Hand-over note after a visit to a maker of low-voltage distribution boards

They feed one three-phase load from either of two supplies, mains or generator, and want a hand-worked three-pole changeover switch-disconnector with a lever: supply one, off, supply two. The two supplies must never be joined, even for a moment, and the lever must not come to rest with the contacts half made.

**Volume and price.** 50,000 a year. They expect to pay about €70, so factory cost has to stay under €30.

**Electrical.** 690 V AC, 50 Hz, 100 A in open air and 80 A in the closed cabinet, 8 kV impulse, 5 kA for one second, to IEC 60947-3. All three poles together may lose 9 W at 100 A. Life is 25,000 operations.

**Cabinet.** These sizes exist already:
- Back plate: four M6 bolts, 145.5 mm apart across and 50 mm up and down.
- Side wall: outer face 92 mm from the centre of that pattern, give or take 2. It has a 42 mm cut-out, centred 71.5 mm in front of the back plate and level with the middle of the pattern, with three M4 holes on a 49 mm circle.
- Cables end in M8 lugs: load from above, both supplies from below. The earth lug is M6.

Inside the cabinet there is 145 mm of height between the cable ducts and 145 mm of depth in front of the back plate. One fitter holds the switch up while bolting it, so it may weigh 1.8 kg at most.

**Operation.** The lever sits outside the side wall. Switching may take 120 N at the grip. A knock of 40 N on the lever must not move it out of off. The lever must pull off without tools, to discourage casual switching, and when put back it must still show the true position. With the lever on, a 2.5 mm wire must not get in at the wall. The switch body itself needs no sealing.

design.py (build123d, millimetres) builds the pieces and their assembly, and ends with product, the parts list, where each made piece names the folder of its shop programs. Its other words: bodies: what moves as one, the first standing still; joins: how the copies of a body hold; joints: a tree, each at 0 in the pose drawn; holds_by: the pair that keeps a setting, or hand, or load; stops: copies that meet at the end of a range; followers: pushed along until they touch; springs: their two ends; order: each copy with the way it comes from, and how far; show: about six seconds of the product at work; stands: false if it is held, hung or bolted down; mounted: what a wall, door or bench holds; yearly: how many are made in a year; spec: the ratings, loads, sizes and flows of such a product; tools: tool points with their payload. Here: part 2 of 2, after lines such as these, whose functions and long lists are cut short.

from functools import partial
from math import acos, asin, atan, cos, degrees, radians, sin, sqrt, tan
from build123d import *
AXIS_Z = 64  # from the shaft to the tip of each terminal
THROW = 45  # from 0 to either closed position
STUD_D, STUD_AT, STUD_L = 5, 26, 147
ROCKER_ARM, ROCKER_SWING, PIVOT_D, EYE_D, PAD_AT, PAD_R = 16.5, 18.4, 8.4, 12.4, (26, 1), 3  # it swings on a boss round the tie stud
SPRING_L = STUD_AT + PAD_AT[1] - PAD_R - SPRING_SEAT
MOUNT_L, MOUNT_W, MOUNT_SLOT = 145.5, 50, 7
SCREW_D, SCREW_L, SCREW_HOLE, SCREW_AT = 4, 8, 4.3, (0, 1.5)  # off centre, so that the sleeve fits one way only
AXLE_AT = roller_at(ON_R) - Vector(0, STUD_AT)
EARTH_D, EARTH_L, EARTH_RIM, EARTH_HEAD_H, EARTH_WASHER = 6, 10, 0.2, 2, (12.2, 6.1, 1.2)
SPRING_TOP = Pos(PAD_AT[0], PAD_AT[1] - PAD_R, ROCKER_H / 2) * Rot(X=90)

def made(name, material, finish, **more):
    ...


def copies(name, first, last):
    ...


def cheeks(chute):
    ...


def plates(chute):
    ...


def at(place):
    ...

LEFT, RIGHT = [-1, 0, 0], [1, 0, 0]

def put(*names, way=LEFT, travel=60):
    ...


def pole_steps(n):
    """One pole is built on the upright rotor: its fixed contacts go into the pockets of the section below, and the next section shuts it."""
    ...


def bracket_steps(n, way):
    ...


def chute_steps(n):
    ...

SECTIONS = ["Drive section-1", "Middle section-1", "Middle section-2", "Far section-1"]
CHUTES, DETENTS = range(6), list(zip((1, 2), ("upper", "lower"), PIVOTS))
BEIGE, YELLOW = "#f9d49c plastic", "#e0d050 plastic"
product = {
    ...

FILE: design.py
    "pieces": {
        **made("Drive section", "BMC", BEIGE), **made("Middle section", "BMC", BEIGE), **made("Far section", "BMC", BEIGE),
        **made("Rotor", "BMC", BEIGE),
        **made("Common contact", "copper ETP", "tin"), **made("Lower contact", "copper ETP", "tin"), **made("Blade", "copper ETP", "copper"),
        **made("Contact spring", "stainless spring steel 301", "stainless steel", flexible=True),
        **made("Drive hub", "sintered steel", "blackened steel"), **made("Detent rocker", "sintered steel", "blackened steel"),
        **made("Detent roller", "sintered steel", "blackened steel"), **made("Detent spring", "spring steel", "blackened steel"),
        **made("Drive sleeve", "steel DC01", "zinc steel"), **made("Wall flange", "steel DC01", "zinc steel"), **made("Bracket", "mild steel S235", "zinc steel"),
        **made("Lever", "PA6-GF30", "black plastic"), **made("Lever core", "structural steel S355", "zinc steel"),
        **made("Chute cheek", "GPO-3 laminate", YELLOW), **made("Chute wall", "GPO-3 laminate", YELLOW),
        **made("Splitter plate", "steel DC01", "zinc steel", set=True),
        "Earth screw": {"bought": f"undercut countersunk cross-recess screw M{EARTH_D}x{EARTH_L}", "material": "cold-heading steel C10C", "finish": "zinc steel", "grams": 2.7,
                        "threads": [{"male": True, "d": EARTH_D, "pitch": 1, "from": [0, 0, -EARTH_HEAD_H], "to": [0, 0, -EARTH_L]}]},
        "Earth washer": {"bought": "serrated contact washer NF E 25-511 M6", "material": "spring steel", "finish": "zinc steel", "grams": 0.8},
        "Lock washer": {"bought": "spring lock washer DIN 7980 M4", "material": "spring steel", "finish": "zinc steel", "grams": 0.3},
        "Earth nut": {"bought": "ISO4035 M6"}, "Hub screw": {"bought": f"ISO4762 M{SCREW_D}x{SCREW_L}"},
        "Tie stud": {"bought": f"ROD M5x{STUD_L}"}, "Nut": {"bought": "ISO4032 M5"},
        "Washer": {"bought": "ISO7089 M5"}, "Spring washer": {"bought": "DIN137 M5", "finish": "zinc steel"},
    },
    "bodies": {
        "frame": [],
        # The blades turn with the rotor, but float in it: an open pair closes by 0.4 onto its pegs
        "rotor": ["Rotor-1", "Drive hub-1", "Drive sleeve-1", "Lock washer-1", "Hub screw-1", "Lever-1", "Lever core-1", *copies("Blade", 1, 6), *copies("Contact spring", 1, 6)],
        **{f"{side} {piece}": [f"Detent {piece}-{n}"] for n, side, _ in DETENTS for piece in ("rocker", "roller")},
    },
    "joins": [
        ["Lever-1", "Lever core-1", "overmould"], ["Lever-1", "Drive sleeve-1", "snap"],
        *[[plate, cheek, "stake"] for n in CHUTES for cheek in cheeks(n) for plate in plates(n)],
        *[[cheek, SECTIONS[n // 2 + side], "snap"] for n in CHUTES for side, cheek in enumerate(cheeks(n))],
    ],
    "joints": [
        {"name": "throw", "type": "hinge", "on": "frame", "moves": "rotor", "at": [0, 0, AXIS_Z], "axis": [1, 0, 0], "range": [0, 2 * THROW],
         "holds_by": ["Detent roller-1", "Drive hub-1"]},
        *[{"name": f"{side} lift", "type": "hinge", "on": "frame", "moves": f"{side} rocker", "at": at(pivot), "axis": LEFT, "range": [0, ROCKER_SWING]}
          for _, side, pivot in DETENTS],
        *[{"name": f"{side} roll", "type": "hinge", "on": f"{side} rocker", "moves": f"{side} roller", "at": at(pivot * Pos(AXLE_AT)), "axis": RIGHT}
          for _, side, pivot in DETENTS],
    ],
    "stops": [{"joint": "throw", "at": angle, "between": ["Rotor-1", "Far section-1"]} for angle in (0, 2 * THROW)],
    "followers": [{"joint": f"{side} lift", "between": [f"Detent roller-{n}", "Drive hub-1"], "toward": -1} for n, side, _ in DETENTS],
    "springs": [{"copy": f"Detent spring-{n}", "from": ["frame", at(pivot * SPRING_TOP * Pos(0, 0, SPRING_L))], "to": [f"{side} rocker", at(pivot * SPRING_TOP)]}
                for n, side, pivot in DETENTS],
    "order": [
        {"put": ["Drive section-1"]}, put("Rotor-1", way=RIGHT),
        *[step for n in (1, 2, 3) for step in pole_steps(n)],
        put("Tie stud-1", "Tie stud-2", way=RIGHT, travel=STUD_L + 5), *bracket_steps(2, RIGHT),
        put("Drive hub-1"), *[put(*copies(f"Detent {piece}", 1, 2)) for piece in ("rocker", "roller", "spring")], *bracket_steps(1, LEFT),
        *[put(*copies(name, first, first + 1), way=way) for first, way in ((1, LEFT), (3, RIGHT)) for name in ("Washer", "Spring washer", "Nut")],
        *[step for n in CHUTES for step in chute_steps(n)],
        put("Drive sleeve-1"), put("Lock washer-1"), put("Hub screw-1"), put("Wall flange-1"),
        {"group": "lever", "steps": [{"put": ["Lever core-1"]}, put("Lever-1")]}, put("@lever"),  # the lever is moulded round its core, not slid on
    ],
    "show": [{"move": {"throw": angle}, "seconds": 1.5} for angle in (THROW, 2 * THROW, THROW, 0)],
    "stands": False,
    "mounted": ["Bracket-1", "Bracket-2", "Wall flange-1"],  # the feet on the cabinet's back plate, the flange on its side wall
    "spec": {"volts": 690, "amps": 100, "hz": 50, "ka": 5, "bil_kv": 8, "watts_lost": 9, "ip": 0,
             "mates": [["Common contact-1", "lug M8"], ["Lower contact-1", "lug M8"], ["Lower contact-2", "lug M8"], ["Earth screw-1", "M6"], ["Bracket-1", f"holes {MOUNT_W}"]],
             "loads": [{"joint": "throw", "newtons": 117.6}], "grams": 1600, "cooling": "AN",
             "swap": {"pull": LEFT, "grip": "Lever-1", "release": "pull", "live": True, "tools": False}},
}
